**Motorised changeover switch, 630 A, four poles: product brief**

**Who needs it**
- Builders of low-voltage cabinets for sites with a mains supply and a standby generator.
- When the mains fails, the load must move to the generator without anyone present, and move back later.

**What it does**
- Connects the load to supply I, to nothing, or to supply II. It must never join the two supplies.
- Watches the mains, starts the generator and transfers by itself.
- Works by hand when power is gone, wherever the motor has stopped. Contact speed must not depend on the person's speed.
- Can be padlocked in the off position (shackles of 3 to 6 mm).

**Ratings**
- Three phases and neutral, 400 V, 50 Hz, 630 A continuous.
- IEC 60947-6-1: 12.6 kA for 1 s, 25 kA peak, 8 kV impulse, terminals at most 70 K above the air.
- New supply connected within 3 s of the motor starting.
- Control power: 220 V AC, from whichever supply is alive.

**Fits into**
- A closed indoor cabinet, −5 to 40 °C, which keeps out dust and fingers.
- At most 480 mm wide, 280 deep and 300 high, terminals and handle seat included.
- A flat steel plate, drilled to suit us, with M8 screws fitted from the front.
- Copper bars or lugs 40 mm wide, with M12 bolts, at 65 mm pole pitch. Both supplies arrive from above; the load leaves below.
- Our loose handle: 15 mm square socket, 160 mm long.
- Pluggable control terminals, 5.08 mm pitch.

**Handling**
- At most 250 N of hand force on the handle to operate it. It must survive 250 N at its end positions.
- A cable may pull on a supply terminal with 250 N.

**Business**
- 3,000 a year.
- Works cost at most €650, with tools written off over five years.

## Design

## What the brief turns into

- **Heat.** At 630 A, a 40 × 6 mm bar carries 630 / 240 = 2.6 A/mm². The contacts must be narrower, so they decide the temperature.
- **Fault.** At 25 kA peak, neighbouring poles push on each other with 2×10⁻⁷ × 25,000² / 0.065 = 1,900 N per metre.
- **Hand.** 250 N at 160 mm is 40 N m on the shaft.
- **Cable.** 250 N acts 43 mm beyond the terminal's fixing bolts.
- **Speed.** The contacts must move fast even when a person turns slowly.

## Fitting eight poles into 480 × 280 × 300

| Choice | Taken | Rejected, and why |
|---|---|---|
| Two switches | One behind the other | Side by side: 8 × 65 = 520 mm wide. One above the other: 2 × 168 = 336 mm high, without terminals |
| Drive | To the right of the decks | In front: the decks end at 208 mm depth, and an 82 mm long gearmotor, parallel to the shaft, makes 290 |
| Contact motion | Spring snap | Direct drive: 30 mm in 1.3 s is 23 mm/s, so a 12 mm gap takes 0.5 s to open, 26 mains periods |
| Contacts | Sprung bridges sliding on both faces of a blade | Butt contacts: fault current pushes them apart |
| Actuator | One motor and one shaft for both decks | Two motors: dearer, and the interlock would need a linkage of its own |

The decks are 58 mm deep and stand at a pitch of 102 mm. The result is 434 × 249 × 272 mm.

## Carrying 630 A across two breaks

In each deck, every pole has an upper and a lower blade, 23.5 × 6 mm. Four copper bridges join them, two on each face. Together they have 204 mm² (less at their notches), and each is pressed by its own 46 N spring. Parallel currents in the bridges pull them tighter during a fault.

The carrier slides 30 mm sideways. A pair of bridges is 18 mm wide, so it stands 12 mm clear of both blades when open. That gives two breaks in series. The blade fills the room between this break and the chamber's side wall, so we accept 630 / 141 = 4.5 A/mm² over the blade's short length.

Three steel plates stand astride the bridges' path at each break, to split the arc. Its gas leaves through the back, away from the operator.

## Making the snap independent of the hand

A pin on the shaft's drive disc turns a fork and crank to dead centre, against a spring of 200 to 355 N. The crank's whole swing is 86°. A toothed sector of 33 mm radius moves the carrier's rack. The sector needs only 52° for 30 mm, so the crank first runs free for 34°. It picks the sector up 9° before dead centre, at the shaft's pace. On opening, the shaft slides the bridges 9 mm along the blades, or 11.5 mm if these run dry. The spring then throws crank and contacts together and parts them at 14 mm, at an estimated 0.7 m/s.

At rest the spring acts 34.3 mm from the pivot, so it holds the carrier with 200 × 34.3 / 33 = 208 N, less friction. Rubber buffers end the stroke.

The two discs sit on one shaft. While one deck is driven, the other disc's round rim, 24 mm in radius, stands in its fork's 24.4 mm hollow and bars it.

## Motor torque, and a free handle

The shaft needs an estimated 24 N m, or 28 with old grease. A 24 V gearmotor gives 4 N m at 80 rpm. Through 17:60 and 17:51 teeth at 90%, that is 4 × 10.6 × 0.9 = 38 N m at 45°/s.

The drive wheel pushes a dog on the shaft through a slot that is free for 65° each way. A parked wheel therefore leaves the handle its full 60° to either side. If power fails in mid-travel, the handle also turns the idle motor, for an estimated 5 N m more.

At 0, a red lever pulls out 11 mm. Its bolt enters a notch in a disc on the shaft, opens the motor's circuit and brings a 7 mm padlock hole in front of the cover.

## Materials, and where a tool pays

The €650 aim sets the rule: moulds for plastic pieces, dies for metal blanks of which a switch has three or more, laser cutting for those of which it has one or two. Both decks share base, back shell and carrier mouldings. Phase terminals are blanked; the single neutral pieces are laser cut.

| Pieces | Material | Process, and what it asks |
|---|---|---|
| Deck bases, lids, shells, supports, carriers | BMC, for heat and arcs | Compression moulded; 0.6° draft, 3° at windows |
| Front covers, end caps | PC-ABS V0 | Injection moulded; thin even walls |
| Terminals, contacts, load bars | Copper ETP, silver plated | Blanked or laser cut, some bent |
| 32 bridges | Copper ETP, silver plated | Sawn from drawn bevelled bar; one milled notch |
| 48 arc plates | Steel DC01 | Blanked; barbs hold them in moulded slots |
| Brackets, drive base, covers | Steel DC01 | Laser cut and folded |
| Three frame plates | Steel S355, 2.5 mm | Laser cut and folded; bearing seats reamed |
| Forks, sliders, lock disc | Steel C45, 4 mm | Laser cut; wearing faces hardened |
| Drive discs, sectors, crank hubs, spring saddles | Sintered steel | Pressed: no undercuts along the axis |
| Shaft, pivot rod, gears | 42CrMo4 | Turned; gears hobbed |
| Twelve pillars | 11SMnPb30 | Hexagon bar, threaded |

Bought: gearmotor, two isolating converters (85 to 305 V in), microswitches, key switch, bronze bushes, pins, clips and screws. Each supply feeds its own converter, and only their 24 V outputs meet.

## Building from back to front

1. Fit motor, shaft, dog and gears to the motor plate; close the gear room with the drive base.
2. Load springs and bridges into the carriers; build the decks.
3. Assemble crank and spring in a jig. Fit them, then the rear deck, its fork and disc.
4. Add supports and the middle plate with switches and converters; repeat for the front deck.
5. Fit lock bolt, front plate, handle seat and detent.
6. Clamp the decks with four tie rods; bolt the load bars.
7. Plug in and fit the board, close the covers, test.

## Check against the brief

| Target | Verdict |
|---|---|
| 480 × 280 × 300 mm | Met: 434 × 249 × 272 |
| Supplies above, load below; 65 mm pitch, 40 mm pads, M12 | Met; the neutral's load hole lies 13 mm above the other three |
| M8 from the front | Met: all four corner screws are tightened from the front, three of them with a long hexagon key; the lower left one must sit at its slot's lower end, since the deck hides the hook above it |
| Supplies never joined | To be tested with welded contacts; otherwise the discs' rims bar it |
| 70 K at 630 A, air at −5 to 40 °C | To be tested; estimate 58 K. The snap must also be tried at −5 °C, with stiff grease and buffers |
| 12.6 kA, 25 kA peak | To be tested |
| 8 kV impulse | To be tested; two breaks of 12 mm, less 0.2 mm of play and the 3 mm that the steel plates bridge, so about 9 mm of air in each |
| New supply within 3 s | To be tested; estimate 2.4 s |
| Automatic sensing and transfer | To be tested; firmware still to be written. The generator's start contact must close unpowered, as both supplies are then dead; the board's circuit has yet to show this |
| 220 V from either supply | Met: one converter on each |
| Contact speed independent of the hand | To be tested |
| Hand force up to 250 N, wherever the motor stopped | To be tested; (28 + 5) / 0.16 = 206 N with old grease |
| 250 N at the end positions | To be tested; the stop pin takes 40 / 0.022 = 1.8 kN |
| Padlocks of 3 to 6 mm | Met: hole 7; with a 3 mm shackle the bolt still passes through the disc, by 0.5 mm |
| 250 N cable pull | To be tested; 250 × 43 / 180 mm³ = 60 MPa in the terminal at its bolts |
| 5.08 mm control plugs, 15 mm handle | Met: headers of 5.08 mm pitch; the seat is 14.9 mm square |
| €650 | Not costed; one motor, shared mouldings and few dies serve it. Parts, assembly and tools, spread over 5 × 3,000 = 15,000 switches, must be priced |

Weak spots we accept: the blades' current density leaves little thermal margin. Changing a board fuse means lifting the board, and reaching the rear deck's contacts means undoing the tie rods. The motor does not lock itself, so the board must brake it. Not accepted but open: contact and buffer life is unproven, and needs the operating cycles of IEC 60947-6-1 before release.

design.py (build123d, millimetres) builds the pieces and their assembly, and ends with product, the parts list, where each made piece names the folder of its shop programs. Its other words: bodies: what moves as one, the first standing still; joins: how the copies of a body hold; joints: a tree, each at 0 in the pose drawn; stops: copies that meet at the end of a range; couples: gears, screws, belts and cables; followers: pushed along until they touch; springs: their two ends; order: each copy with the way it comes from, and how far; show: about six seconds of the product at work; stands: false if it is held, hung or bolted down; mounted: what a wall, door or bench holds; pushed: stays until it is moved on; in_place: wound, tied or threaded where it sits; yearly: how many are made in a year; spec: the ratings, loads, sizes and flows of such a product; drives: what moves each axis; tools: tool points with their payload; harnesses: wires and cables with their ends, holds and runs, cut to length. Part 1 of 4:

FILE: design.py
"""Motorized I-0-II changeover switch-disconnector, four poles, 630 A."""

from math import acos, atan2, cos, degrees, dist, pi, radians, sin, tan

from build123d import *


# Pieces are drawn face on: X to the right, Y up, Z (depth) from the mounting face toward the operator.
MIDDLE = 141  # height of the decks' middle above the tips of the load terminals
DRAFT = 0.6
SHUT_OFF = 3  # draft of a window that breaks a moulded wall
PLAY = 0.2  # a side, on moulded and laser-cut faces
SLIP = 0.3  # the same between long mouldings
RUN = 0.04  # off a shaft that turns in its bore
GRIP, TURNED_GRIP = 0.03, 0.05  # interference of a press fit on a ground seat, and on a turned or milled one
CRUSH, CRUSH_RIB = 0.15, 0.8  # a side: the interference of a crush rib or a barb; a rib's width
LEAD, EDGE, ROOT = 0.5, 0.3, 0.4  # chamfer on a shaft's end, on a shoulder or a bore's mouth, and a shoulder's root radius
THREADS = {2: 0.4, 3: 0.5, 4: 0.7, 5: 0.8, 6: 1, 8: 1.25}  # ISO coarse pitches
CLEAR = {3: 3.2, 4: 4.5, 5: 5.5, 6: 6.6}  # ISO 273 clearance holes
RELIEF = 2  # width of a thread's relief
PLATE = 2.5  # brackets and frame plates
LEVER = 4  # sliders, cranks, forks, lock bolt and lock disc
SKIN = 1.5  # drive covers

# Decks: X from the middle of pole A, Z from the deck's back
PITCH = 65
POLES = [k * PITCH for k in range(4)]
PARTITIONS = [x + PITCH / 2 for x in POLES[:-1]]
DECK_LEFT, DECK_RIGHT, DECK_HALF = -43, 245, 84
DECK_PITCH = 102
REAR = 48  # depth of the back of deck I
FRONT = REAR + DECK_PITCH  # the same of deck II
DECKS = [(REAR, 1), (FRONT, -1)]  # each with the way along X in which its carrier closes
SHELL_HALF, SHELL_DEPTH, WALL = 63, 25, 3.5
BASE_DEPTH, LID = 58, 3
NOTCH_X, NOTCH_Y, NOTCH_DEPTH = (-32, -24), 74, 37  # the stepped notch in each corner of a deck
LID_SEAT = BASE_DEPTH - LID
LID_LEFT, LID_RIGHT, LID_HALF = -32, 227, 81
ROOM_HALF_WIDTH, ROOM_HALF = 30, 56  # pole chambers
VENT, VENT_Y, BACK_VENT, BACK_VENT_Y = (24, 5), 52.7, (24, 2.5), 29  # for the arcs' gas
SEAT_CORING, SEAT_CORING_Y, END_CORING, END_CORING_AT = (36, 3.5), 79.2, (4, 32), (231.5, 44)
DECK_PILOT, DECK_HOLE, DECK_COUNTERBORE, PILOT_DEPTH = 3.6, 4.6, 9, 14.5  # for tapping screws of 4.2
ROD_X, ROD_Y, ROD_LENGTH, ROD_HOLE = (-36.5, 238.5), 52, 180, 6
RODS = [(x, s * ROD_Y) for x in ROD_X for s in (1, -1)]
END_SCREW_Y, SHELL_SCREW_SEAT, LID_SCREW_Y = 32, SHELL_DEPTH - 4, 76
END_SCREWS = [(x, s * END_SCREW_Y) for x in ROD_X for s in (1, -1)]
LID_SCREWS = [(x, s * LID_SCREW_Y) for x in PARTITIONS for s in (1, -1)]
CORNER_SCREW_X, HEAD_NOTCH, HEAD_NOTCH_Y = 26, 4, (LID_SCREW_Y - 4.4, LID_SCREW_Y + 4.4)  # in deck II; in deck I the supports hold the lid's corners
CORNER_SCREWS = [(x, s * LID_SCREW_Y) for x in (-CORNER_SCREW_X, POLES[-1] + CORNER_SCREW_X) for s in (1, -1)]
SUPPORT_WIDTH, SUPPORT_WALL = 20, 2.5
SUPPORT_X = (DECK_LEFT, DECK_RIGHT - SUPPORT_WIDTH)
SUPPORT_DEPTH = DECK_PITCH - BASE_DEPTH
PEG, PEG_INSET, PEG_Y, PEG_HOLE_DEPTH = 5, 6, 77, 10  # pegs of supports and end caps
PEG_X = [*[x + PEG_INSET for x in SUPPORT_X], DECK_RIGHT - PEG_INSET]
RIB_FOOT, RIB_TOP, RIB_CREST, RIB_SLOT, RIB_NECK, RIB_LIP = 15.5, 12, DECK_HALF + 7.5, 4.5, 1.5, 2
COVER_LEFT, COVER_RIGHT, COVER_DEPTH, COVER_WALL = -24, 228, 10, 2.5
COVER_SEAT = FRONT + BASE_DEPTH
FLANGE_HALF, COVER_FLANGE = 60, 40  # half widths of the steel flanges that the tie rods clamp, and of the front cover's
INNER_COVER_DEPTH = 16
COVER_RIB, COVER_ROOT, RIB_CORING, WELL_WALL = 1.3, 0.8, (2.4, 4), 1.8
FASCIA_HALF, FASCIA = 55, 0.25
CAP_LEFT, CAP_RIGHT, CAP_HALF, CAP_DEPTH, CAP_DRAFT = -44, 255.5, 85, 15, 1
CAP_WALL, CAP_PEG = 2, 6

# Conductors: Z from the middle of the terminal's thickness
CONTACT_PLANE = 38
BAR_WIDTH, BAR, BAR_BEND, BAR_CORNER = 40, 6, 7.5, 5
LUG_HOLE, LUG_EDGE = 13, 18  # pads for M12 cable lugs
TERMINAL_TIP = 131
BLADE_WIDTH, BLADE_TIP, BLADE_ROOT, BLADE_KNEE, SHOULDER = 23.5, 24, 54, 62, 74
CONTACT_BOLT_Y, CONTACT_BOLT_PITCH = 70, 14  # two M6 bolts hold each fixed contact, beyond the blade's throat
INSERT, INSERT_WAIST = (10, 8), (8.5, 2)  # diameters and lengths
LEDGE, MOUTH, BEND_RELIEF, TONGUE = CONTACT_PLANE - BAR / 2, BAR_WIDTH / 2 + 1.4, 1, 7  # a contact's seat in the deck
TONGUE_FACE = LEDGE + BAR + SLIP
DIMPLE, DIMPLE_DEPTH, DIMPLE_PITCH, DIMPLE_COLUMNS, DIMPLE_ROWS = 1.4, 0.4, 3, 12, 13
LAP = 96.5  # the lap of output contact and load bar lies so far below the middle
FOOT, FOOT_BOLTS = 30, 17
NEUTRAL_FOOT, NEUTRAL_BOLTS, NEUTRAL_REACH = 66, 53, 62
NEUTRAL_TIP, NEUTRAL_EDGE = 125, 15  # the neutral's load pad is shorter than the others, and lies in their plane
LOAD_BAR_REACH, BOLT_PITCH, LINK_HOLE, WASHER = 95, 20, CLEAR[6], 1.2
LINK_TOP = 60  # a link's upright leg ends so far below the middle
STROKE = 30
CARRIER_END, CARRIER_HALF, CARRIER_DEPTH, CARRIER_SEAT = 13, 20, 17, 5
BRIDGE_LENGTH, BRIDGE_WIDTH, BRIDGE, BRIDGE_LIFT = 72, 8.9, 6, 0.8  # four to a pole: two side by side on each face of the blades
BRIDGE_PAIR, BRIDGE_X = 2 * BRIDGE_WIDTH + PLAY, (BRIDGE_WIDTH + PLAY) / 2
BRIDGE_LAND, BRIDGE_BEVEL = 2, 0.7
SPACER_HALF, SPACER_RIB, SPACER_RIB_Y = BAR / 2 - 0.4, (4, 2.5), 11  # the blades lift each bridge by 0.4
BRIDGE_KEY, BRIDGE_KEY_Y, BRIDGE_WINDOW, WINDOW_DEPTH = (1.2, 8), 10, BRIDGE_PAIR + 1.2, SPACER_HALF + BRIDGE + BRIDGE_LIFT
CARRIER_CORING = (PITCH - BRIDGE_WINDOW - 2 * WALL, 2 * (CARRIER_HALF - WALL))
CARRIER_PILOT, CARRIER_HOLE, CARRIER_COUNTERBORE, CARRIER_BOSS = 2.9, 3.9, 7.5, 13  # for tapping screws of 3.5
BLADE_EDGE, RAMP, RAMP_RISE, RAMP_END = (STROKE - BRIDGE_PAIR) / 2, 3.4, 0.5, BRIDGE_LENGTH / 2 + 2
CONTACT_SPRING = (7.5, 1, 6.4)  # outside, wire, fitted length; 46 N when closed
SPRING_SEAT, SPRING_FLOOR = CONTACT_SPRING[0] + 2 * PLAY, SPACER_HALF + BRIDGE + CONTACT_SPRING[2]
SLIDER_PEG, SLIDER_PEGS, SLIDER_SCREW = 8, [(PARTITIONS[-1] + s * 11, 0) for s in (1, -1)], (PARTITIONS[-1], 0)
ARC_PLATE, ARC_PLATE_X, ARC_PLATE_Y = 1, (-2.5, 0, 2.5), (BLADE_TIP, 47)
ARC_FOOT, ARC_GAP, ARC_THROAT = 26.3, 19, (38, 43)  # a plate's lower edge, the room between its legs, and Y of its V's mouth and root
ARC_BLOCK, ARC_BLOCK_HEIGHT, ARC_BARB = (-5.5, 5.5, 37, 49.5), 6, (0.5, 1.3, 1.6)  # the barbs' foot, tip and back
HEEL, HEEL_DEPTH, HEEL_CORING, HEEL_CORING_Y, HEEL_X = (32, 29), 15, (18, 6), 6, POLES[1]  # on the carrier's back; it runs between the buffers
BUFFER, BUFFER_FOOT, BUFFER_SIZE, BUFFER_NOSE, OVERTRAVEL = 14, 3, (38, 17), (27, 14), 5  # the snap's 3.3 J carry the heel 3.5 past its rest (4.1 when warm), with 1.8 kN
BUFFER_PRELOAD = 1  # a free buffer is so much thicker than under the toggle spring's 190 N
BUFFER_WALL, CHANNEL_REACH = 8, CARRIER_END + STROKE / 2 + OVERTRAVEL + 1
BUFFER_X = [HEEL_X + s * ((HEEL[0] + STROKE - BUFFER_FOOT) / 2 + BUFFER) for s in (-1, 1)]

# Mounting brackets
BRACKET_HALF, SLOT, SLOT_Y = 112, 9.5, 90  # open slots for M8 socket cap screws ISO 4762, turned with a long 6 mm key
LEFT_FOOT, LEFT_WEB, LEFT_SLOT, MIDDLE_SLOTS, SLOT_HOOK = -41, -21, -30.5, (-8, -23.5), 5
LEFT_HORN = [(BRACKET_HALF, 9), (81, 31), (80, 70)]  # the web's edge: Y and depth
RIGHT_FOOT, RIGHT_WEB, RIGHT_SLOT, RIGHT_HORN = 390, 368, 381, (7, 29)
RIGHT_FLANGE, RIGHT_FLANGE_HALF, FLANGE_RELIEF = 24, 75, 7
RIGHT_DROP = 11  # the lower right slot lies so much lower, where a socket passes under the drive box


def polar(radius, angle, centre=(0, 0)):
    return (centre[0] + radius * cos(radians(angle)), centre[1] + radius * sin(radians(angle)))


def bearing(start, toward):
    return degrees(atan2(toward[1] - start[1], toward[0] - start[0]))


# Drive: X and Y from the main shaft
SHAFT_X, SHAFT_Y = 301.5, -10
THROW = 60  # degrees from 0 to I or II
BOX_LEFT, BOX_RIGHT, BOX_BOTTOM, BOX_TOP = -45.5, 85.5, -80, 92
BOX_BACK, BOX_FRONT = 16, COVER_SEAT + COVER_DEPTH
FRAME = (-42.5, 82, -75, 87)  # left, right, bottom, top of the frame plates
MOTOR_PLATE, MIDDLE_PLATE, FRONT_PLATE = REAR - PLATE, FRONT - PLATE, 190
PILLARS = [(x, y) for x in (-36.5, 76) for y in (-68, 80)]
PILLAR_HEX, PILLAR_THREAD, PILLAR_TAPPED, PILLAR_DRILLED, PILLAR_HOLE, STUD = 8, 5, 10, 13.5, 5.3, 9
BRACKET_SCREWS = [(52, s * 55 - SHAFT_Y) for s in (1, -1)]
REAR_SCREWS = [(10.5, 28), (55.5, 28)]  # X and depth
FRONT_SCREWS = [(-10, 204), (49.5, 204)]
BOND_SCREW = (22, 208)  # below: holds and earths the drive front
COUNTERSINK, SCREW_DIMPLE, DIMPLE_HOLE = 9, 10.2, 11  # the cover's screws lie in dimples one thickness deep; a dimple's root, and the hole that clears it
FLANGE_MARGIN = 10  # beside a cover screw
REAR_FLANGES = (BOX_TOP - 2 * SKIN, BOX_BOTTOM + SKIN)  # the drive base's faces under the cover's dimples and on the tray
TOP_HOLE, TOP_HOLES = 3.5, [(7, 44), (35, 28), (64, 60), (64, 167)]  # X and depth
CLINCH_M4, CLINCH_M6 = 5.4, 8.7  # holes for the clinch nuts
SIDE_SCREWS = [(-58, 70), (-58, 170)]  # Y and depth
EARTH, EARTH_WASHER = (33, 28), 1.6  # X and depth
PARK_HOLE, KEY_HOLE, GROMMET = (73, 64), (40, 55), 10
TIE_SLOT, TIE_BRIDGE = (2.5, 4), 4  # for cable ties
BASE_TIES = [(73, 25, 0), (25, -47, 90), (-25, -47, 90)]  # X, Y and turn
MIDDLE_TIES, FRONT_TIES = [(-35, 44, 0), (20, 48, 90), (-22, 40, 0)], [(12, 55, 90)]
SHAFT, JOURNAL, HUB, CROSS_PIN = 16, 12, 24, 5
BUSH, BUSH_FLANGE, BUSH_LENGTH = 16, 1.5, 4
SHAFT_ENDS, SHAFT_BODY = (19.5, 204), (REAR + BUSH_FLANGE + PLAY, FRONT_PLATE - BUSH_FLANGE - PLAY)
DOWEL_SEAT = 7.99  # an undersize reamer for m6 dowel pins of 8

# Snap mechanism, one for each deck: Z from the slider's back
SLIDER_PLANE = CONTACT_PLANE - CARRIER_DEPTH - LEVER
SLIDER_HALF, SLIDER_RIM, SLIDER_WINDOW, SLIDER_TAIL, RACK_END, RACK_BACK = 8, 8, 8.7, 10, 19.5, 14
PIVOT, PIVOT_ROD, PIVOT_SEAT = (44, -48.5), 10, 10.1
PIVOT_DISTANCE, PIVOT_ANGLE = dist((0, 0), PIVOT), bearing((0, 0), PIVOT)
CRANK, SWING, PIN = 40, 43, 8
CRANK_PLANE, FORK_PLANE, STRUT_PLANE = -5, 4.5, -8.5
SEAT, SEAT_FLATS, HUB_FLATS, HUB_WASHER = 16, 14, 13, (10.5, 18, 1.6)
FORK_THROAT, FORK_POCKET, FORK_KNEE, FORK_APEX = 12.5, 13.5, 25, 41.5  # the pocket's floor and half width; its flanks close in from the knee
FORK_RELIEF = 1.3  # beside the pin's way out: the spring takes up all play and the buffer's creep, so the fork rests 1 to 2.5 degrees toward the pin
RACK_MODULE, SECTOR_TEETH, RACK_TEETH = 3, 22, 4  # the sector keeps 4 teeth of 22
SECTOR_EYE, SECTOR_BORE, SECTOR_BOSS, SECTOR_PIN_RADIUS = 28, 20, 0.8, 18
SECTOR_RADIUS = RACK_MODULE * SECTOR_TEETH / 2
SECTOR_SWING = degrees(STROKE / 2 / SECTOR_RADIUS)  # the crank takes the sector along from 9 degrees before dead centre
RACK = (SHAFT_X + PIVOT[0], SHAFT_Y + PIVOT[1] + SECTOR_RADIUS)  # the middle of its pitch line, on the slider
DISC_PIN_RADIUS, DISC_RIM, DISC_GAP, DISC_LENGTH, DISC_CROSS_PIN = 46.5, 24, 50, 16.5, 12.5
ANCHOR, ANCHOR_THREAD, ANCHOR_HOLE, ANCHOR_COLLAR = (PIVOT[0], 76), 6, 6.2, 12
SADDLE, STRUT_SEAT, GUIDE_SEAT, GUIDE_WIDTH, GUIDE_SLACK, PIN_NECK, COIL_GRIP = 6, 10, 23, 10, 2, 5, 0.2
STRUT_LENGTH = dist(ANCHOR, polar(CRANK, 90 + SWING, PIVOT))
STRUT_STROKE = STRUT_LENGTH - (ANCHOR[1] - PIVOT[1] - CRANK)
STRUT_REACH = dist(ANCHOR, polar(CRANK, 90 + SWING + degrees(OVERTRAVEL / SECTOR_RADIUS), PIVOT))
TOGGLE_SPRING = (16, 2.5, STRUT_LENGTH - STRUT_SEAT - GUIDE_SEAT)  # 200 N at rest, 355 N at dead centre
HUB_CLIP, ANCHOR_CLIP, PIN_CLIP = (8, 16, 1), (6, 12, 0.7), (4, 9, 0.7)  # groove, outside, thickness
HUB_CLIP_Z = (CRANK_PLANE - PLAY - HUB_CLIP[2], FORK_PLANE + LEVER + HUB_WASHER[2] + PLAY)
ANCHOR_CLIP_Z, PIN_CLIP_Z = STRUT_PLANE + PLATE / 2 + PLAY, STRUT_PLANE - SADDLE / 2 - SLIP - PIN_CLIP[2]

# Gearing
SLOW_MODULE, WHEEL_TEETH, IDLER_PINION_TEETH = 1.5, 51, 17
FAST_MODULE, IDLER_TEETH, MOTOR_TEETH = 1, 60, 17
BACKLASH = 0.06  # modules off each tooth's thickness
SLOW_RATIO, FAST_RATIO = WHEEL_TEETH / IDLER_PINION_TEETH, IDLER_TEETH / MOTOR_TEETH
IDLER_ANGLE, MOTOR_ANGLE = 55, 160
IDLER = polar(SLOW_MODULE * (WHEEL_TEETH + IDLER_PINION_TEETH) / 2, IDLER_ANGLE)
MOTOR = polar(FAST_MODULE * (IDLER_TEETH + MOTOR_TEETH) / 2, MOTOR_ANGLE, IDLER)
WHEEL_PLANE, WHEEL_WIDTH, WHEEL_HUB, PARK_CAM, PARK_SEAT = 27, 8, 8.3, 6, (20, 18)
IDLER_PLANE, IDLER_PINION_WIDTH, IDLER_WIDTH, IDLER_AXLE, SPIGOT = 26.2, 10, 7, 8, 6
PARK_SHOULDER, IDLER_LENGTH = EDGE + PARK_CAM + ROOT - WHEEL_HUB, MOTOR_PLATE - IDLER_PLANE - 0.3
PINION_PLANE, PINION_WIDTH = 35.5, 8
GEARHEAD, MOTOR_CAN, MOTOR_CAP, MOTOR_FLANGE = (52, 34), (48, 70), (42, 82), 3  # diameters, and where each ends
MOTOR_SHAFT, MOTOR_FLAT, MOTOR_BOSS = 8, 3, 22  # the pinion passes the boss's hole
MOTOR_SHAFT_LENGTH, PINION_CLIP_Z = 15, PINION_PLANE - PLAY - ANCHOR_CLIP[2]  # the pinion's clip is of the anchors' size
MOTOR_LEADS, LEAD_BUSH = 75, 4
MOTOR_EAR, MOTOR_EAR_TURNS = 33, (45, 225)
MOTOR_HOLES = [polar(MOTOR_EAR, turn) for turn in MOTOR_EAR_TURNS]
DOG_PLANE, DOG, DOG_RADIUS, DOG_ANGLE = 35.3, 8, 22, IDLER_ANGLE + 180
WHEEL_SLOT = THROW + 5  # a wheel that parks up to 5 degrees off still leaves the handle free

# Controls
CAM, CAM_RISE, CAM_RAMP, POSITION_LOBE = 17, 3.4, 14, 2
SWITCH = (19.8, 10.2, 6.4)  # subminiature microswitch with a simulated roller lever
SWITCH_HOLES = [(s * 4.75, -7.3) for s in (1, -1)]
SWITCH_WASHER = 1  # keeps the tips of the position switches' screws from the toggle spring
# From the line of the holes, a switch trips at 10.7 +- 0.8 and resets by 12.3; the cams press its nose to 9.4 and free it to 12.8
SWITCH_GAP, SWITCH_OFFSET = 5.5, 6  # from the body's top to the cam's base circle, and from its middle to the lever's nose
SWITCH_HINGE, SWITCH_AXLE, SWITCH_LEAF, SWITCH_NOSE, NOSE_ROUND = (-8, -1), 1.2, (3.6, 0.3), (14.5, 1.8), 1.3  # the nose from the hinge, pressed
SWITCH_PARKED, SWITCH_RESTING, SWITCH_FREE = 9.1, 13.7, 16  # degrees that a lever stands off its pressed place
PARK_ANGLE, POSITION_ANGLE = 270, 75
PARK_LEAD = 9.5  # from the parked lobe to each switch, which opens early, as the motor takes 30 ms to brake
SWITCH_LUGS, SWITCH_LUG = (-8, 0, 8), 3.5  # common, normally open, normally closed
KEY_LUGS, KEY_LUG_TIP, KEY_BACK, SOLDER_LUG = (-4, 4), -22, -11, (0.5, 2.8)
CONVERTER, CONVERTER_SIZE, CONVERTER_LUG, CONVERTER_SPACER = (63.5, 5), (38, 90, 28), 4, 25  # two, stacked behind the middle plate
CONVERTER_HOLES = [(0, s * 51) for s in (1, -1)]
CONVERTER_SCREWS = [(CONVERTER[0] + x, CONVERTER[1] + y) for x, y in CONVERTER_HOLES]
POSITION_CAM, POSITION_CAM_PLANE, POSITION_CAM_PIN = 3, MIDDLE_PLATE - 4.7, -4.5
STUB_PLANE, STUB_PIN, LOCK_PLANE, STUB_END, SQUARE = 194.5, 5, 206, 249, 15
HANDLE_SQUARE, SQUARE_CORNERS = SQUARE - 0.1, 20.5
STUB_COLLAR, STUB_LENGTH, STUB_SOCKET = LOCK_PLANE - STUB_PLANE, STUB_END - STUB_PLANE, SHAFT_ENDS[1] - STUB_PLANE + 0.5
LOCK_SEAT = STUB_COLLAR + LEVER + 0.5
LOCK_DISC, STAR_ROOT, STAR_POINT, STAR_LOBE = 33, 24.5, 41, 9  # the points of the disc's star are rounded to lobes
DETENT_ANGLE, DETENT_PIVOT, DETENT_ELBOW, DETENT_SEAT, NOSE, DETENT_SWING = -75, (60, -20), (20, -35), -40.5, 4, 10
DETENT_NOSE = polar(STAR_ROOT + NOSE / sin(radians(bearing((STAR_ROOT, 0), polar(STAR_POINT, THROW / 2)))), DETENT_ANGLE)
DETENT_FOOT, DETENT_CLIP_Z = BOX_BOTTOM + 2 * SKIN + PLATE, LOCK_PLANE + LEVER + PLAY
DETENT_SPRING = (12, 1.8, DETENT_SEAT - DETENT_FOOT)  # 80 to 130 N at the lever's nose, 1 to 2 N m at the shaft
POINTER, POINTER_TIP, POINTER_DISC, POINTER_PLANE = 18.5, 21.5, 2, BOX_FRONT + 3
POINTER_HUB, POINTER_SEAT, POINTER_HOLE = 18.5, HANDLE_SQUARE + PLAY, 26
KEY_SWITCH, KEY_BARREL = (57.5, 0), 15
KEY_THREAD, KEY_FLATS, KEY_SHANK = 19, 16, 12  # for the usual panel hole of 19.2 x 16.2
PADLOCK_X, PADLOCK_TOP, PADLOCK_BOTTOM, PADLOCK_TOE = -30, -16, -48, BOX_FRONT + 7
PADLOCK_SLOT = (5, 35)
FLAG_Y, FLAG_HEIGHT, FLAG_WIDTH, FLAG_FACE = -29, 16.5, 33, BOX_FRONT + 9
TAG_SIZE = (FLAG_WIDTH - 2 * PLATE - PLAY, FLAG_HEIGHT - 0.5)
PADLOCK_PULL, SHACKLE_HOLE, SHACKLE = 11, 7, (BOX_FRONT - 6, -41)
LEVER_SCREWS, LEVER_EYE = [(FRONT_PLATE + 8.5, y) for y in (-31, -42)], 5  # depth and Y
BOLT_X, BOLT_TOP, BOLT_FINGER, BOLT_NECK, BOLT_SHOULDER, BOLT_TAIL_Y = PADLOCK_X + (PLATE + LEVER) / 2, -18, 12, 7, 3, -44
BOLT_STEM, BOLT_STEM_Y, BOLT_HEEL, BOLT_NOSE_TOP = 5, -58, FRONT + 8, LEVER_SCREWS[0][1] + LEVER_EYE
BOLT_HORN, BOLT_RAMP = 9, (FRONT + 4.5, FRONT - 2, FRONT - 9.5)  # the height of the horn that works the padlock switch, and the depths of its ramp's crest and toe and of its end
RETURN_SPRING = (9, 0.7, FRONT_PLATE - BOLT_HEEL)
LABEL, LABEL_SIZE, FILM = (57, 65), (44.5, 42), 0.2
WARNING_LABEL, WARNING_SIZE = (-12, 83), (30, 22)  # X and depth
BOARD, BOARD_TOP, STANDOFF, STANDOFF_SHANK = 1.6, 86, 8, 4.2
BOARD_NOTCH = (-31, 37)  # in the middle plate
TAB_Y, TAB_WIDTH = BOARD_TOP - BOARD - STANDOFF, 10  # underside of the tabs that carry the board
BOARD_SCREWS = [(60, 66.5), (1, 135.5), (62, 135.5), (-11.5, 167)]  # X and depth
BOARD_OUTLINE = [(x, depth, 1) for x, depth in ((-12, 62), (70, 62), (70, 140), (35.5, 140), (35.5, 163.5), (51, 163.5), (51, 187), (-30, 187), (-30, 84), (-12, 84))]
LINER, LINER_OUTLINE = 0.25, (-34, 76, 56, 190)
HEADER_PITCH, HEADER_WIDTH, HEADER_HEIGHT, HEADER_HOLE = 5.08, 8.5, 12, 1.4  # for pluggable terminals of 5.08 pitch
HEADERS = {7: (-22, 143), 9: (16, 137)}  # ways: X and depth
HEADER_ENDS = {7: 1.5, 9: 4.5}  # the cover stands so far from their open ends
IDLE_PINS = {7: (), 9: (2, 4, 7)}  # their tails are cropped, to part the phases and the supplies on the board
BOARD_SLOTS = [(HEADERS[9][0], HEADERS[9][1] - k * HEADER_PITCH) for k in (0.5, 3.5)]  # between each neutral and the phase beside it
BOARD_SLOT = (6, 1.2, 0.6)  # length, width, radius
KEY_RING, KEY_WIRE, KEY_HANG, KEY_TILT = 10, 1.2, 35, 27  # two keys come tied to the front terminal of pole C; the fitter cuts them off
SPARE_KEY, SPARE_KEY_TURN, SPARE_KEY_TILT = -50, 240, 72  # degrees round the ring, about the upright, and down
TIE_Y = TERMINAL_TIP - LUG_EDGE + LUG_HOLE / 2 - PLAY


# Features
def outline(corners, plane=Plane.XY):
    """A sketch through corners (x, y), or (x, y, radius) where they are rounded."""
    if sum(a[0] * b[1] - b[0] * a[1] for a, b in zip(corners, corners[1:] + corners[:1])) < 0:
        corners = corners[::-1]
    turns = []
    for before, corner, after in zip(corners[-1:] + corners, corners, corners[1:] + corners[:1]):
        point, radius = Vector(corner[:2]), sum(corner[2:])
        back, on = (Vector(before[:2]) - point).normalized(), (Vector(after[:2]) - point).normalized()
        half = radians(back.get_angle(on)) / 2
        crown = point + (back + on).normalized() * (radius / sin(half) - radius) if radius else point
        turns.append([point + back * radius / tan(half), crown, point + on * radius / tan(half)] if radius else [point])
    edges = []
    for turn, following in zip(turns, turns[1:] + turns[:1]):
        if len(turn) > 1:
            edges.append(Edge.make_three_point_arc(*turn))
        if (following[0] - turn[-1]).length > 1e-6:
            edges.append(Edge.make_line(turn[-1], following[0]))
    with BuildSketch(plane) as sketch:
        add(Face(Wire(edges)))
    return sketch.sketch


def oblong(x0, x1, y0, y1, radius=0):
    return [(x0, y0, radius), (x1, y0, radius), (x1, y1, radius), (x0, y1, radius)]


def centred(width, height, radius=0, at=(0, 0)):
    return oblong(at[0] - width / 2, at[0] + width / 2, at[1] - height / 2, at[1] + height / 2, radius)


def flipped(corners, sx=1, sy=-1):
    return [(sx * c[0], sy * c[1], *c[2:]) for c in reversed(corners)]


def row(xs, y=0):
    return [(x, y) for x in xs]


def folded(path, thickness, radius=None):
    """The section of sheet whose middle follows a path with square bends."""
    ways = [(Vector(b) - Vector(a)).normalized() for a, b in zip(path, path[1:])]
    sides = {1: [], -1: []}
    for k, point in enumerate(path):
        near = ways[max(k - 1, 0):k + 1]
        turn = near[0].cross(near[-1]).Z
        for side, corners in sides.items():
            corner = Vector(point) + sum((Vector(-w.Y, w.X) for w in near), Vector()) * side * thickness / 2
            bend = (radius or thickness) + (thickness if turn * side < 0 else 0)
            corners.append((corner.X, corner.Y, bend if turn else 0))
    return sides[1] + sides[-1][::-1]


def prism(corners, start, end, plane=Plane.XY, mode=Mode.ADD):
    extrude(outline(corners, plane.offset(start)), amount=end - start, dir=plane.z_dir, mode=mode)


def cut(corners, start, end, plane=Plane.XY):
    prism(corners, start, end, plane, Mode.SUBTRACT)


def pad(corners, start, end, spots=((0, 0),), twin=False, draft=DRAFT, mode=Mode.ADD):
    """A moulded block that narrows from start to end; twin repeats it below the middle."""
    block = extrude(outline(corners), amount=abs(end - start), taper=draft, mode=Mode.PRIVATE)
    if end < start:
        block = block.mirror(Plane.XY)
    with Locations(*[(x, y, start) for x, y in spots]):
        add([block, block.mirror(Plane.XZ)] if twin else block, mode=mode)


def pocket(corners, start, end, spots=((0, 0),), twin=False, draft=DRAFT):
    pad(corners, start, end, spots, twin, draft, Mode.SUBTRACT)


def boss(diameter, start, end, spots=((0, 0),), plane=Plane.XY, draft=0, mode=Mode.ADD):
    """Round bodies along the plane's normal, which narrow from start to end by the draft."""
    length = abs(end - start)
    places = [plane.location * Pos(x, y, (start + end) / 2) * Rot(180 * (end < start), 0, 0) for x, y in spots]
    with Locations(*places):
        if draft:
            Cone(diameter / 2, diameter / 2 - length * tan(radians(draft)), length, mode=mode)
        else:
            Cylinder(diameter / 2, length, mode=mode)


def bore(diameter, start, end, spots=((0, 0),), plane=Plane.XY, draft=0):
    boss(diameter, start, end, spots, plane, draft, Mode.SUBTRACT)


def at_level(shapes, level):
    return shapes.filter_by_position(Axis.Z, level - 0.01, level + 0.01)


def turned(profile, mode=Mode.ADD):
    """A body of revolution about Z through (radius, z)."""
    revolve(outline(profile, Plane.XZ), Axis.Z, mode=mode)


def shaft_outline(steps, start, lead=LEAD, root=ROOT):
    """(radius, z) along a shaft of steps (diameter, end), with a lead-in at both ends and eased shoulders."""
    points = [(steps[0][0] / 2 - lead, start), (steps[0][0] / 2, start + lead)]
    for (before, z), (after, _) in zip(steps, steps[1:]):
        small, large, way = min(before, after) / 2, max(before, after) / 2, 1 if after > before else -1
        points += [(small, z, root), (large - EDGE, z), (large, z + way * EDGE)][::way]
    last, end = steps[-1]
    return [*points, (last / 2, end - lead), (last / 2 - lead, end)]


def shaft(points, mode=Mode.ADD):
    turned([(0, points[0][1]), *points, (0, points[-1][1])], mode)


def seat(diameter, mouth, end, spots=((0, 0),)):
    """A reamed hole with a chamfered mouth."""
    bore(diameter, mouth, end, spots)
    bore(diameter + 2 * EDGE, mouth, mouth + (1 if end > mouth else -1), spots, draft=45)


def tapped_hole(size, mouth, end, drilled):
    seat(size, mouth, end)
    bore(size - THREADS[size], mouth, drilled)


def relief_diameter(size):
    return round(size - 1.6 * THREADS[size], 1)  # DIN 76


def thread_relief(size, shoulder):
    turned(oblong(relief_diameter(size) / 2, size, shoulder - RELIEF, shoulder), Mode.SUBTRACT)


def flats(across, start, end, turn=0):
    """Two driving flats on a round seat."""
    with Locations(*[Rot(0, 0, turn + side) * Pos(0, across, (start + end) / 2) for side in (0, 180)]):
        Box(2 * across, across, end - start, mode=Mode.SUBTRACT)


def groove_width(clip):
    return clip[2] + 0.05  # DIN 6799


def groove(clip, z):
    turned(oblong(clip[0] / 2, clip[1] / 2, z, z + groove_width(clip)), Mode.SUBTRACT)


def flatted(diameter, across, start, end, turn=0, mode=Mode.ADD, at=(0, 0)):
    """A round seat with two driving flats."""
    with BuildSketch(Plane((*at, start))) as sketch:
        Circle(diameter / 2)
        Rectangle(2 * diameter, across, rotation=turn, mode=Mode.INTERSECT)
    extrude(sketch.sketch, amount=end - start, mode=mode)


def crush_ribs(spots, start, end):
    """Round ribs along Z, with a lead-in at their end."""
    lead = 1 if end > start else -1
    boss(CRUSH_RIB, start, end - lead, spots)
    boss(CRUSH_RIB, end - lead, end, spots, draft=15)


def cross_hole(z, turn=0):
    bore(CROSS_PIN, -HUB / 2 - 1, HUB / 2 + 1, [(0, z)], Plane.XZ.rotated((0, 0, turn)))


def arm(root, tip, length, start, end, at=(0, 0), turn=0):
    """A lever between two round ends of the given radii, turned from X."""
    angle = degrees(acos((root - tip) / length))
    with BuildSketch(Plane((*at, start), (*polar(1, turn), 0))) as sketch:
        with BuildLine():
            ThreePointArc(polar(root, angle), (-root, 0), polar(root, -angle))
            Line(polar(root, -angle), polar(tip, -angle, (length, 0)))
            ThreePointArc(polar(tip, -angle, (length, 0)), (length + tip, 0), polar(tip, angle, (length, 0)))
            Line(polar(tip, angle, (length, 0)), polar(root, angle))
        make_face()
    extrude(sketch.sketch, amount=end - start, dir=(0, 0, 1))


def dog_slot(angle, thickness, play, swing=THROW, radius=DOG_RADIUS):
    """The arc in which a driving pin swings freely to each side."""
    with BuildSketch() as sketch:
        with BuildLine(mode=Mode.PRIVATE) as path:
            CenterArc((0, 0), radius, angle - swing, 2 * swing)
        SlotArc(path.edges()[0], PIN + play)
    extrude(sketch.sketch, amount=thickness, dir=(0, 0, 1), mode=Mode.SUBTRACT)


def lobed(half, thickness):
    """A switch cam whose lobe reaches so many degrees to each side of X."""
    with BuildSketch() as sketch:
        with BuildLine():
            ThreePointArc(polar(CAM + CAM_RISE, -half), (CAM + CAM_RISE, 0), polar(CAM + CAM_RISE, half))
            Line(polar(CAM + CAM_RISE, half), polar(CAM, half + CAM_RAMP))
            ThreePointArc(polar(CAM, half + CAM_RAMP), (-CAM, 0), polar(CAM, -half - CAM_RAMP))
            Line(polar(CAM, -half - CAM_RAMP), polar(CAM + CAM_RISE, -half))
        make_face()
    extrude(sketch.sketch, amount=thickness, dir=(0, 0, 1))


def gear_diameter(module, teeth):
    return module * (teeth + 2)


def tooth_gaps(module, teeth, width, first_gap=0.5):
    """Cuts involute spur teeth of 20 degrees into the blank, the first gap so many pitches from X."""
    pitch = module * teeth / 2
    base, root, tip = pitch * cos(radians(20)), pitch - 1.25 * module, pitch + 1.1 * module

    def half_gap(radius):
        involute = lambda r: degrees(tan(acos(base / r)) - acos(base / r))
        return 90 / teeth + degrees(BACKLASH * module / 2 / pitch) - involute(pitch) + involute(max(radius, base))

    flank = [(r, half_gap(r)) for r in (root, pitch, tip)]
    with BuildSketch() as gap:
        with BuildLine():
            sides = [ThreePointArc(*[polar(r, side * a) for r, a in flank]) for side in (1, -1)]
            Line(sides[0] @ 0, sides[1] @ 0)
            Polyline(sides[0] @ 1, (tip + module, 0), sides[1] @ 1)
        make_face()
        fillet(gap.vertices().group_by(Axis.X)[0], 0.3 * module)
    with PolarLocations(0, teeth, first_gap * 360 / teeth):
        add(extrude(gap.sketch, amount=width, dir=(0, 0, 1), mode=Mode.PRIVATE), mode=Mode.SUBTRACT)


def hexagon_outline(across, start, end):
    corner, edge = across / 2 / cos(radians(30)), 0.06 * across
    return [(across / 2 - 0.05, start), (corner + 0.05, start + edge), (corner + 0.05, end - edge), (across / 2 - 0.05, end)]


def hexagon(across, start, end):
    """A hexagon with chamfered corners; the first feature of its piece."""
    prism([polar(across / 2 / cos(radians(30)), 60 * k) for k in range(6)], start, end)
    shaft(hexagon_outline(across, start, end), Mode.INTERSECT)


# Deck mouldings
def deck_plan(left, right, half, corner, feature=()):
    """An oblong whose long sides have a feature between each two poles; this is given by its right half."""
    both_halves = [*flipped(feature, -1, 1), *feature]
    edge = [(left, half, corner), *[(x + c[0], *c[1:]) for x in PARTITIONS for c in both_halves], (right, half, corner)]
    return edge + flipped(edge)


# Between the poles stand pairs of ribs, with a T-slot for a phase barrier
BARRIER_RIB = [(RIB_SLOT / 2, DECK_HALF, COVER_ROOT), (RIB_SLOT / 2, RIB_CREST - RIB_LIP, COVER_ROOT), (RIB_NECK / 2, RIB_CREST - RIB_LIP), (RIB_NECK / 2, RIB_CREST),
               (RIB_TOP / 2, RIB_CREST, 1.2), (RIB_FOOT / 2, DECK_HALF, COVER_ROOT)]
BASE_PLAN = deck_plan(DECK_LEFT, DECK_RIGHT, DECK_HALF, 3, BARRIER_RIB)
SHELL_PLAN = oblong(DECK_LEFT, DECK_RIGHT, -SHELL_HALF, SHELL_HALF, 2)
CARRIER_PLAN = oblong(-CARRIER_END, POLES[-1] + CARRIER_END, -CARRIER_HALF, CARRIER_HALF, 1.5)
CONTACT_BOLTS = [(x + s * CONTACT_BOLT_PITCH / 2, y) for y in (CONTACT_BOLT_Y, -CONTACT_BOLT_Y) for x in POLES for s in (1, -1)]


def lid_plan(inset=0):
    """A tab at each end covers the carrier's channel."""
    left, right, half, tab, reach = LID_LEFT + inset, LID_RIGHT - inset, LID_HALF - inset, CARRIER_HALF + WALL + 1 - inset, CHANNEL_REACH + WALL - inset
    edge = [(-reach, tab, 1.5), (left, tab, 1.5), (left, half, 3), (right, half, 3), (right, tab, 1.5), (POLES[-1] + reach, tab, 1.5)]
    return edge + flipped(edge)


def insert_body():
    """A waisted insert below Z = 0; its knurl is left off"""
    (outside, length), (waist, width) = INSERT, INSERT_WAIST
    with BuildPart() as part:
        boss(outside, -length, 0)
        chamfer(at_level(part.edges(), -length), LEAD)
        turned(oblong(waist / 2, outside, -(length + width) / 2, -(length - width) / 2), Mode.SUBTRACT)
    return part.part


def make_deck_base():
    floor, channel = SHELL_DEPTH + WALL, CARRIER_HALF + 1.5 * SLIP
    reach, insert = CHANNEL_REACH, insert_body()
    shoulder = [(ROOM_HALF_WIDTH, ROOM_HALF - WALL), (ROOM_HALF_WIDTH, BLADE_KNEE + SLIP, 3), (MOUTH - WALL, SHOULDER + WALL)]
    beside, above = DECK_LEFT - WALL, DECK_HALF + WALL
    notch = [(beside, SHELL_HALF), (NOTCH_X[0], SHELL_HALF, 1), (NOTCH_X[0], NOTCH_Y, 1), (NOTCH_X[1], NOTCH_Y, 1), (NOTCH_X[1], above), (beside, above)]
    with BuildPart() as part:
        pad(BASE_PLAN, BASE_DEPTH, SHELL_DEPTH)
        pocket(notch, SHELL_DEPTH, NOTCH_DEPTH, twin=True)
        pocket(flipped(notch, -1, 1), SHELL_DEPTH, NOTCH_DEPTH, row(POLES[-1:]), twin=True)
        # Rebate for the lid, pole chambers and the carrier's channel
        pocket(lid_plan(), BASE_DEPTH, LID_SEAT)
        pocket(centred(2 * ROOM_HALF_WIDTH, 2 * ROOM_HALF, 1.2), LID_SEAT, floor, row(POLES))
        pocket(oblong(-reach, POLES[-1] + reach, -channel, channel, 1), BASE_DEPTH, SHELL_DEPTH)
        # Seats of the fixed contacts, relieved at the mouth for the bend, each with two moulded-in inserts
        pocket(shoulder + flipped(shoulder, -1, 1), LID_SEAT, LEDGE, row(POLES), twin=True)
        pocket(oblong(-MOUTH, MOUTH, SHOULDER - WALL, above), BASE_DEPTH, LEDGE, row(POLES), twin=True, draft=SHUT_OFF)
        pocket(oblong(-MOUTH, MOUTH, LID_HALF - 2, above), BASE_DEPTH, LEDGE - BEND_RELIEF, row(POLES), twin=True, draft=SHUT_OFF)
        with Locations(*[(x, y, LEDGE) for x, y in CONTACT_BOLTS]):
            add(insert, mode=Mode.SUBTRACT)
        # Slotted blocks for the arc plates, whose gaps open to a vent behind each stack; coring
        pad(oblong(*ARC_BLOCK, 1), floor, floor + ARC_BLOCK_HEIGHT, row(POLES), twin=True)
        slot = oblong(-(ARC_PLATE + PLAY) / 2, (ARC_PLATE + PLAY) / 2, ARC_PLATE_Y[0] - PLAY, ARC_PLATE_Y[1] + PLAY)
        pocket(slot, floor + ARC_BLOCK_HEIGHT, ARC_FOOT, row(x + dx for x in POLES for dx in ARC_PLATE_X), twin=True)
        pocket(centred(*VENT, 2, (0, VENT_Y)), floor, SHELL_DEPTH, row(POLES), twin=True)
        pocket(centred(*SEAT_CORING, 1.5, (0, SEAT_CORING_Y)), SHELL_DEPTH, LEDGE - 5, row(POLES), twin=True)
        pocket(centred(*END_CORING, 1.5, END_CORING_AT), BASE_DEPTH, NOTCH_DEPTH + WALL, twin=True)
        bore(ROD_HOLE + PLAY, BASE_DEPTH, SHELL_DEPTH, RODS, draft=DRAFT)
        bore(DECK_PILOT, LID_SEAT, LID_SEAT - PILOT_DEPTH, LID_SCREWS + CORNER_SCREWS, draft=DRAFT)
        bore(DECK_PILOT, BASE_DEPTH, BASE_DEPTH - PILOT_DEPTH, END_SCREWS, draft=DRAFT)
        bore(DECK_PILOT, SHELL_DEPTH, SHELL_DEPTH + PILOT_DEPTH, END_SCREWS, draft=DRAFT)
        # A hole and a slot for the pegs of each support or end cap
        bore(PEG, BASE_DEPTH, BASE_DEPTH - PEG_HOLE_DEPTH, row(PEG_X, PEG_Y), draft=DRAFT)
        bore(PEG + 2 * EDGE, BASE_DEPTH, BASE_DEPTH - 1, row(PEG_X, PEG_Y), draft=30)
        pocket(centred(PEG, PEG + 1, 1.5), BASE_DEPTH, BASE_DEPTH - PEG_HOLE_DEPTH, row(PEG_X, -PEG_Y))
    return part.part


def lid(lower_faces):
    """Tongues close the mouths in front of the fixed contacts; the lower ones end at the given depths."""
    tongue = oblong(SLIP - MOUTH, MOUTH - SLIP, DECK_HALF - TONGUE, DECK_HALF, 1.2)
    with BuildPart() as part:
        pad(lid_plan(SLIP), BASE_DEPTH, LID_SEAT)
        pad(tongue, BASE_DEPTH, TONGUE_FACE, row(POLES), draft=SHUT_OFF)
        for x, face in zip(POLES, lower_faces):
            pad(flipped(tongue), BASE_DEPTH, face, [(x, 0)], draft=SHUT_OFF)
        pocket(oblong(-MOUTH, MOUTH, LID_HALF - 1, DECK_HALF + 1), TONGUE_FACE, LEDGE + BAR + BEND_RELIEF, row(POLES), twin=True)
        pocket(oblong(DECK_LEFT, DECK_RIGHT, -CARRIER_HALF - 2 * SLIP, CARRIER_HALF + 2 * SLIP), LID_SEAT, LID_SEAT + SLIP)
        bore(DECK_HOLE, LID_SEAT, BASE_DEPTH, LID_SCREWS + CORNER_SCREWS)
    return part.part


def make_deck_lid():
    return lid([TONGUE_FACE] * 4)


def make_rear_lid():
    """Its lower tongues leave room for the load bars, and for the bend of the neutral link."""
    return lid([TONGUE_FACE + BAR] * 3 + [LID_SEAT])


def make_back_shell():
    rail = CONTACT_PLANE - CARRIER_DEPTH - SLIP
    left, right, backing = DECK_LEFT + WALL, DECK_RIGHT - WALL, BUFFER_FOOT / 2 + BUFFER_WALL
    with BuildPart() as part:
        pad(SHELL_PLAN, SHELL_DEPTH, 0)
        # A gas room behind each break, vented backward, far from the bare bars
        pocket(oblong(-ROOM_HALF_WIDTH + 1, ROOM_HALF_WIDTH - 1, CARRIER_HALF + 4, SHELL_HALF - WALL, 3), SHELL_DEPTH, WALL, row(POLES), twin=True)
        pocket(centred(*BACK_VENT, 1, (0, BACK_VENT_Y)), WALL, 0, row(POLES), twin=True)
        # The carrier slides on two rails, the slider on a third between them
        pocket(oblong(left, right, -CARRIER_HALF - SLIP, CARRIER_HALF + SLIP, 1), SHELL_DEPTH, rail)
        pocket(oblong(BUFFER_X[1] + backing + 0.5, DECK_RIGHT + WALL, -SLIDER_WINDOW, SLIDER_WINDOW), SHELL_DEPTH, SLIDER_PLANE - SLIP, draft=SHUT_OFF)
        for start, end in ((left + 0.5, BUFFER_X[0] - backing), (BUFFER_X[1] + backing, right - 0.5)):
            pocket(oblong(start, end, WALL / 2, CARRIER_HALF - 3, 2), rail, WALL, twin=True)
        # A well for the carrier's heel; at each end a buffer stands in a slot, against a wall that floor, rails and rib hold
        pocket(oblong(*BUFFER_X, 3 - CARRIER_HALF, CARRIER_HALF - 3), rail, WALL)
        pocket(centred(BUFFER_FOOT + 0.5, BUFFER_SIZE[0] + 2, 1.5), rail, WALL, row(BUFFER_X))
        bore(ROD_HOLE, SHELL_DEPTH, 0, RODS, draft=DRAFT)
        bore(DECK_COUNTERBORE, 0, SHELL_SCREW_SEAT, END_SCREWS, draft=DRAFT)
        bore(DECK_HOLE, SHELL_SCREW_SEAT, SHELL_DEPTH, END_SCREWS)
    return part.part


def make_support():
    left, right, room = SUPPORT_WALL, SUPPORT_WIDTH - SUPPORT_WALL, ROD_HOLE / 2 + SLIP
    holes = [rod - x for rod, x in zip(ROD_X, SUPPORT_X)]
    with BuildPart() as part:
        pad(oblong(0, SUPPORT_WIDTH, -DECK_HALF, DECK_HALF, SUPPORT_WALL), 0, SUPPORT_DEPTH)
        pocket(oblong(left, right, SHELL_HALF, DECK_HALF - WALL, 0.8), SUPPORT_DEPTH, WALL, twin=True)
        pocket(oblong(left + 1, right, WALL / 2, ROD_Y - 2 * WALL, 2), SUPPORT_DEPTH, WALL, twin=True)
        # One slot serves the rod at either end of the deck; the recess takes the middle plate's tab
        pocket(oblong(holes[0] - room, holes[1] + room, ROD_Y - room, ROD_Y + room, ROD_HOLE / 2), SUPPORT_DEPTH, 0, twin=True)
        pocket(oblong(left, SUPPORT_WIDTH + 1, -FLANGE_HALF - PLAY, FLANGE_HALF + PLAY), SUPPORT_DEPTH, SUPPORT_DEPTH - PLATE)
        boss(PEG - PLAY, 0, -4, [(PEG_INSET, s * PEG_Y) for s in (1, -1)], draft=DRAFT)
    return part.part


def cover_shell(part, left, right, depth, ceiling, well=()):
    rib = (RIB_SLOT + RIB_FOOT - 1) / 4
    pad(deck_plan(left, right, DECK_HALF, 0.5, BARRIER_RIB), 0, depth)
    # Hollow behind, with a rib between the poles and the barrier ribs cored
    pocket(deck_plan(left + COVER_WALL, right - COVER_WALL, DECK_HALF - COVER_WALL, 1, well), 0, ceiling)
    pad(centred(COVER_RIB, 2 * FLANGE_HALF, 0.5), ceiling, 0, row(PARTITIONS))
    pocket(centred(*RIB_CORING, 1.1, (0, DECK_HALF + 1.5)), 0, ceiling, row(x + s * rib for x in PARTITIONS for s in (1, -1)), twin=True)
    fillet(at_level(part.edges(), ceiling), COVER_ROOT)

def make_inner_cover():
    inner, side = DECK_HALF - COVER_WALL, DECK_COUNTERBORE / 2 + SLIP
    wall = [(side + WELL_WALL, LID_SCREW_Y - side - WELL_WALL, side + 1), (side + WELL_WALL, inner, 1)]
    with BuildPart() as part:
        cover_shell(part, SUPPORT_X[0] + SUPPORT_WIDTH + SLIP, SUPPORT_X[1] - SLIP, INNER_COVER_DEPTH, INNER_COVER_DEPTH - COVER_WALL, wall)
        # Wells for the lid's screws
        pocket(oblong(-side, side, LID_SCREW_Y - side, inner, side - 1), INNER_COVER_DEPTH, COVER_WALL, row(PARTITIONS), twin=True)
        fillet(at_level(part.edges(), COVER_WALL), COVER_ROOT)
        bore(DECK_HOLE, 0, COVER_WALL, LID_SCREWS)
    return part.part


def head_notches():
    pocket(oblong(COVER_LEFT - WALL, COVER_LEFT + WALL, *HEAD_NOTCH_Y), 0, HEAD_NOTCH, twin=True, draft=SHUT_OFF)


def make_front_cover():
    with BuildPart() as part:
        cover_shell(part, COVER_LEFT, COVER_RIGHT, COVER_DEPTH, COVER_DEPTH - FASCIA - COVER_WALL)
        cut(oblong(-FASCIA_HALF - COVER_ROOT, FASCIA_HALF + COVER_ROOT, COVER_DEPTH - FASCIA, 2 * COVER_DEPTH, COVER_ROOT), COVER_LEFT, COVER_RIGHT, Plane.YZ)
        # Screwed flanges under the end caps, and notches for the lid's corner screws
        pad(oblong(CAP_LEFT + CAP_WALL + SLIP, COVER_LEFT + 1.5, -COVER_FLANGE, COVER_FLANGE, 1), 0, COVER_WALL)
        pad(oblong(COVER_RIGHT - 1.5, DECK_RIGHT, -COVER_FLANGE, COVER_FLANGE, 1), 0, COVER_WALL)
        fillet(at_level(part.edges().filter_by(Axis.Y), COVER_WALL).sort_by(Axis.X)[1:-1], COVER_ROOT)
        bore(DECK_HOLE + 2 * SLIP, 0, COVER_WALL, END_SCREWS)
        head_notches()
    return part.part


def cap_body(left, right, depth):
    pad(oblong(left, right, -CAP_HALF, CAP_HALF, 1.5), 0, depth, draft=CAP_DRAFT)


def end_cap(left, right, inner, peg_x):
    """Hides the tie rods' nuts and the cover's screws; its pegs are pressed into the deck."""
    pegs = [(peg_x, s * PEG_Y) for s in (1, -1)]
    with BuildPart() as part:
        cap_body(left, right, CAP_DEPTH)
        fillet(at_level(part.edges(), CAP_DEPTH), 1)
        # Hollow behind, with a window for the cover's flange and two hollow pegs with crush ribs
        pocket(oblong(left + CAP_WALL, right - CAP_WALL, CAP_WALL - CAP_HALF, CAP_HALF - CAP_WALL, 0.8), 0, CAP_DEPTH - CAP_WALL, draft=CAP_DRAFT)
        pocket(centred(2 * CAP_WALL + 2, 2 * COVER_FLANGE + 1, at=(inner, 0)), 0, COVER_WALL + PLAY, draft=SHUT_OFF)
        if inner == COVER_LEFT:
            head_notches()
        boss(PEG + PLAY, CAP_DEPTH - CAP_WALL, -CAP_PEG, pegs, draft=DRAFT)
        fillet(at_level(part.edges(), CAP_DEPTH - CAP_WALL), ROOT)
        crush_ribs([polar((PEG - CRUSH_RIB) / 2 + CRUSH, turn, peg) for peg in pegs for turn in (0, 90, 180, 270)], CAP_DEPTH - CAP_WALL, 1 - CAP_PEG)
        bore(3, -CAP_PEG, CAP_DEPTH - CAP_WALL, pegs, draft=DRAFT)
    return part.part


def make_left_end_cap():
    return end_cap(CAP_LEFT, COVER_LEFT - PLAY, COVER_LEFT, PEG_X[0])


def make_right_end_cap():
    return end_cap(COVER_RIGHT + PLAY, CAP_RIGHT, COVER_RIGHT, PEG_X[-1])


def film(width, height, thickness):
    with BuildPart() as part:
        prism(centred(width, height, 0.5), 0, thickness)
    return part.part


def make_fascia():
    return film(COVER_RIGHT - COVER_LEFT - 1, 2 * FASCIA_HALF, FASCIA)


# Contacts
def carrier_half(coring):
    """Z = 0 is the middle of the spacer between the two halves. Each pole has a keyed window for two bridges, and seats for their springs."""
    keys = [(x + s * (BRIDGE_PAIR / 2 + PLAY), -s * BRIDGE_KEY_Y) for x in POLES for s in (1, -1)]
    pad(CARRIER_PLAN, -SPACER_HALF, -CARRIER_DEPTH)
    pocket(centred(BRIDGE_WINDOW, 2 * (CARRIER_HALF + WALL)), -SPACER_HALF, -WINDOW_DEPTH, row(POLES), draft=SHUT_OFF)
    pad(centred(2 * BRIDGE_KEY[0], BRIDGE_KEY[1] - 2 * PLAY, 0.6), -WINDOW_DEPTH, -SPACER_HALF, keys)
    bore(SPRING_SEAT, -WINDOW_DEPTH, -SPRING_FLOOR, row(x + s * BRIDGE_X for x in POLES for s in (1, -1)), draft=DRAFT)
    pocket(centred(*CARRIER_CORING, 3), -SPACER_HALF, -coring, row(PARTITIONS))
    boss(CARRIER_BOSS, -coring, -SPACER_HALF, row(PARTITIONS), draft=DRAFT)


def make_contact_carrier():
    """Its back is a slab of even thickness, from which the heel stands."""
    with BuildPart() as part:
        carrier_half(WINDOW_DEPTH)
        pad(centred(*HEEL, 2), -CARRIER_DEPTH, -CARRIER_DEPTH - HEEL_DEPTH, row([HEEL_X]))
        fillet(at_level(part.faces(), -CARRIER_DEPTH)[0].inner_wires()[0].edges(), 2)
        pocket(centred(*HEEL_CORING, 2.5, (HEEL_X, HEEL_CORING_Y)), -CARRIER_DEPTH - HEEL_DEPTH, -CARRIER_DEPTH - 1, twin=True)
        bore(CARRIER_PILOT, -SPACER_HALF, -12, row(PARTITIONS[:-1]), draft=DRAFT)
        # Two pegs take the slider's thrust; the screw between them holds it on
        bore(CARRIER_HOLE, -SPACER_HALF, -CARRIER_DEPTH, [SLIDER_SCREW], draft=DRAFT)
        boss(SLIDER_PEG - PLAY, -CARRIER_DEPTH, PLAY - CARRIER_DEPTH - LEVER, SLIDER_PEGS, draft=DRAFT)
    return part.part


def make_carrier_cap():
    with BuildPart() as part:
        carrier_half(CARRIER_DEPTH - WALL)
        bore(CARRIER_HOLE, -SPACER_HALF, -CARRIER_SEAT, row(PARTITIONS))
        bore(CARRIER_COUNTERBORE, -CARRIER_DEPTH, -CARRIER_SEAT, row(PARTITIONS), draft=DRAFT)
    return part.part


def make_bridge_spacer():
    """Clamped between carrier and cap, it holds the open bridges apart. Its ribs key both halves together."""
    rib = centred(CARRIER_CORING[0] - 2 * PLAY, SPACER_RIB[0], 1, (PARTITIONS[1], SPACER_RIB_Y))
    with BuildPart() as part:
        pad(CARRIER_PLAN, -SPACER_HALF, SPACER_HALF)
        for side in (1, -1):
            pad(rib, side * SPACER_HALF, side * (SPACER_HALF + SPACER_RIB[1]), twin=True)
        bore(CARRIER_HOLE + PLAY, -SPACER_HALF, SPACER_HALF, row(PARTITIONS), draft=DRAFT)
    return part.part


def make_buffer():
    """Its foot stands in a slot of the back shell, under the carrier; its nose, drawn free, ends the stroke of the carrier's heel."""
    foot, middle = BUFFER_FOOT / 2, [(0, BUFFER_SIZE[1] / 2)]
    with BuildPart() as part:
        pad(centred(*BUFFER_SIZE, 2), -foot, foot, middle)
        pad(centred(*BUFFER_NOSE, 2), foot, BUFFER + BUFFER_PRELOAD - foot, middle, draft=SHUT_OFF)
    return part.part


BRIDGE_FLANK = [(BRIDGE_LAND / 2, 0), (BRIDGE_WIDTH / 2, BRIDGE_BEVEL), (BRIDGE_WIDTH / 2, BRIDGE)]
BRIDGE_SECTION = BRIDGE_FLANK + flipped(BRIDGE_FLANK, -1, 1)
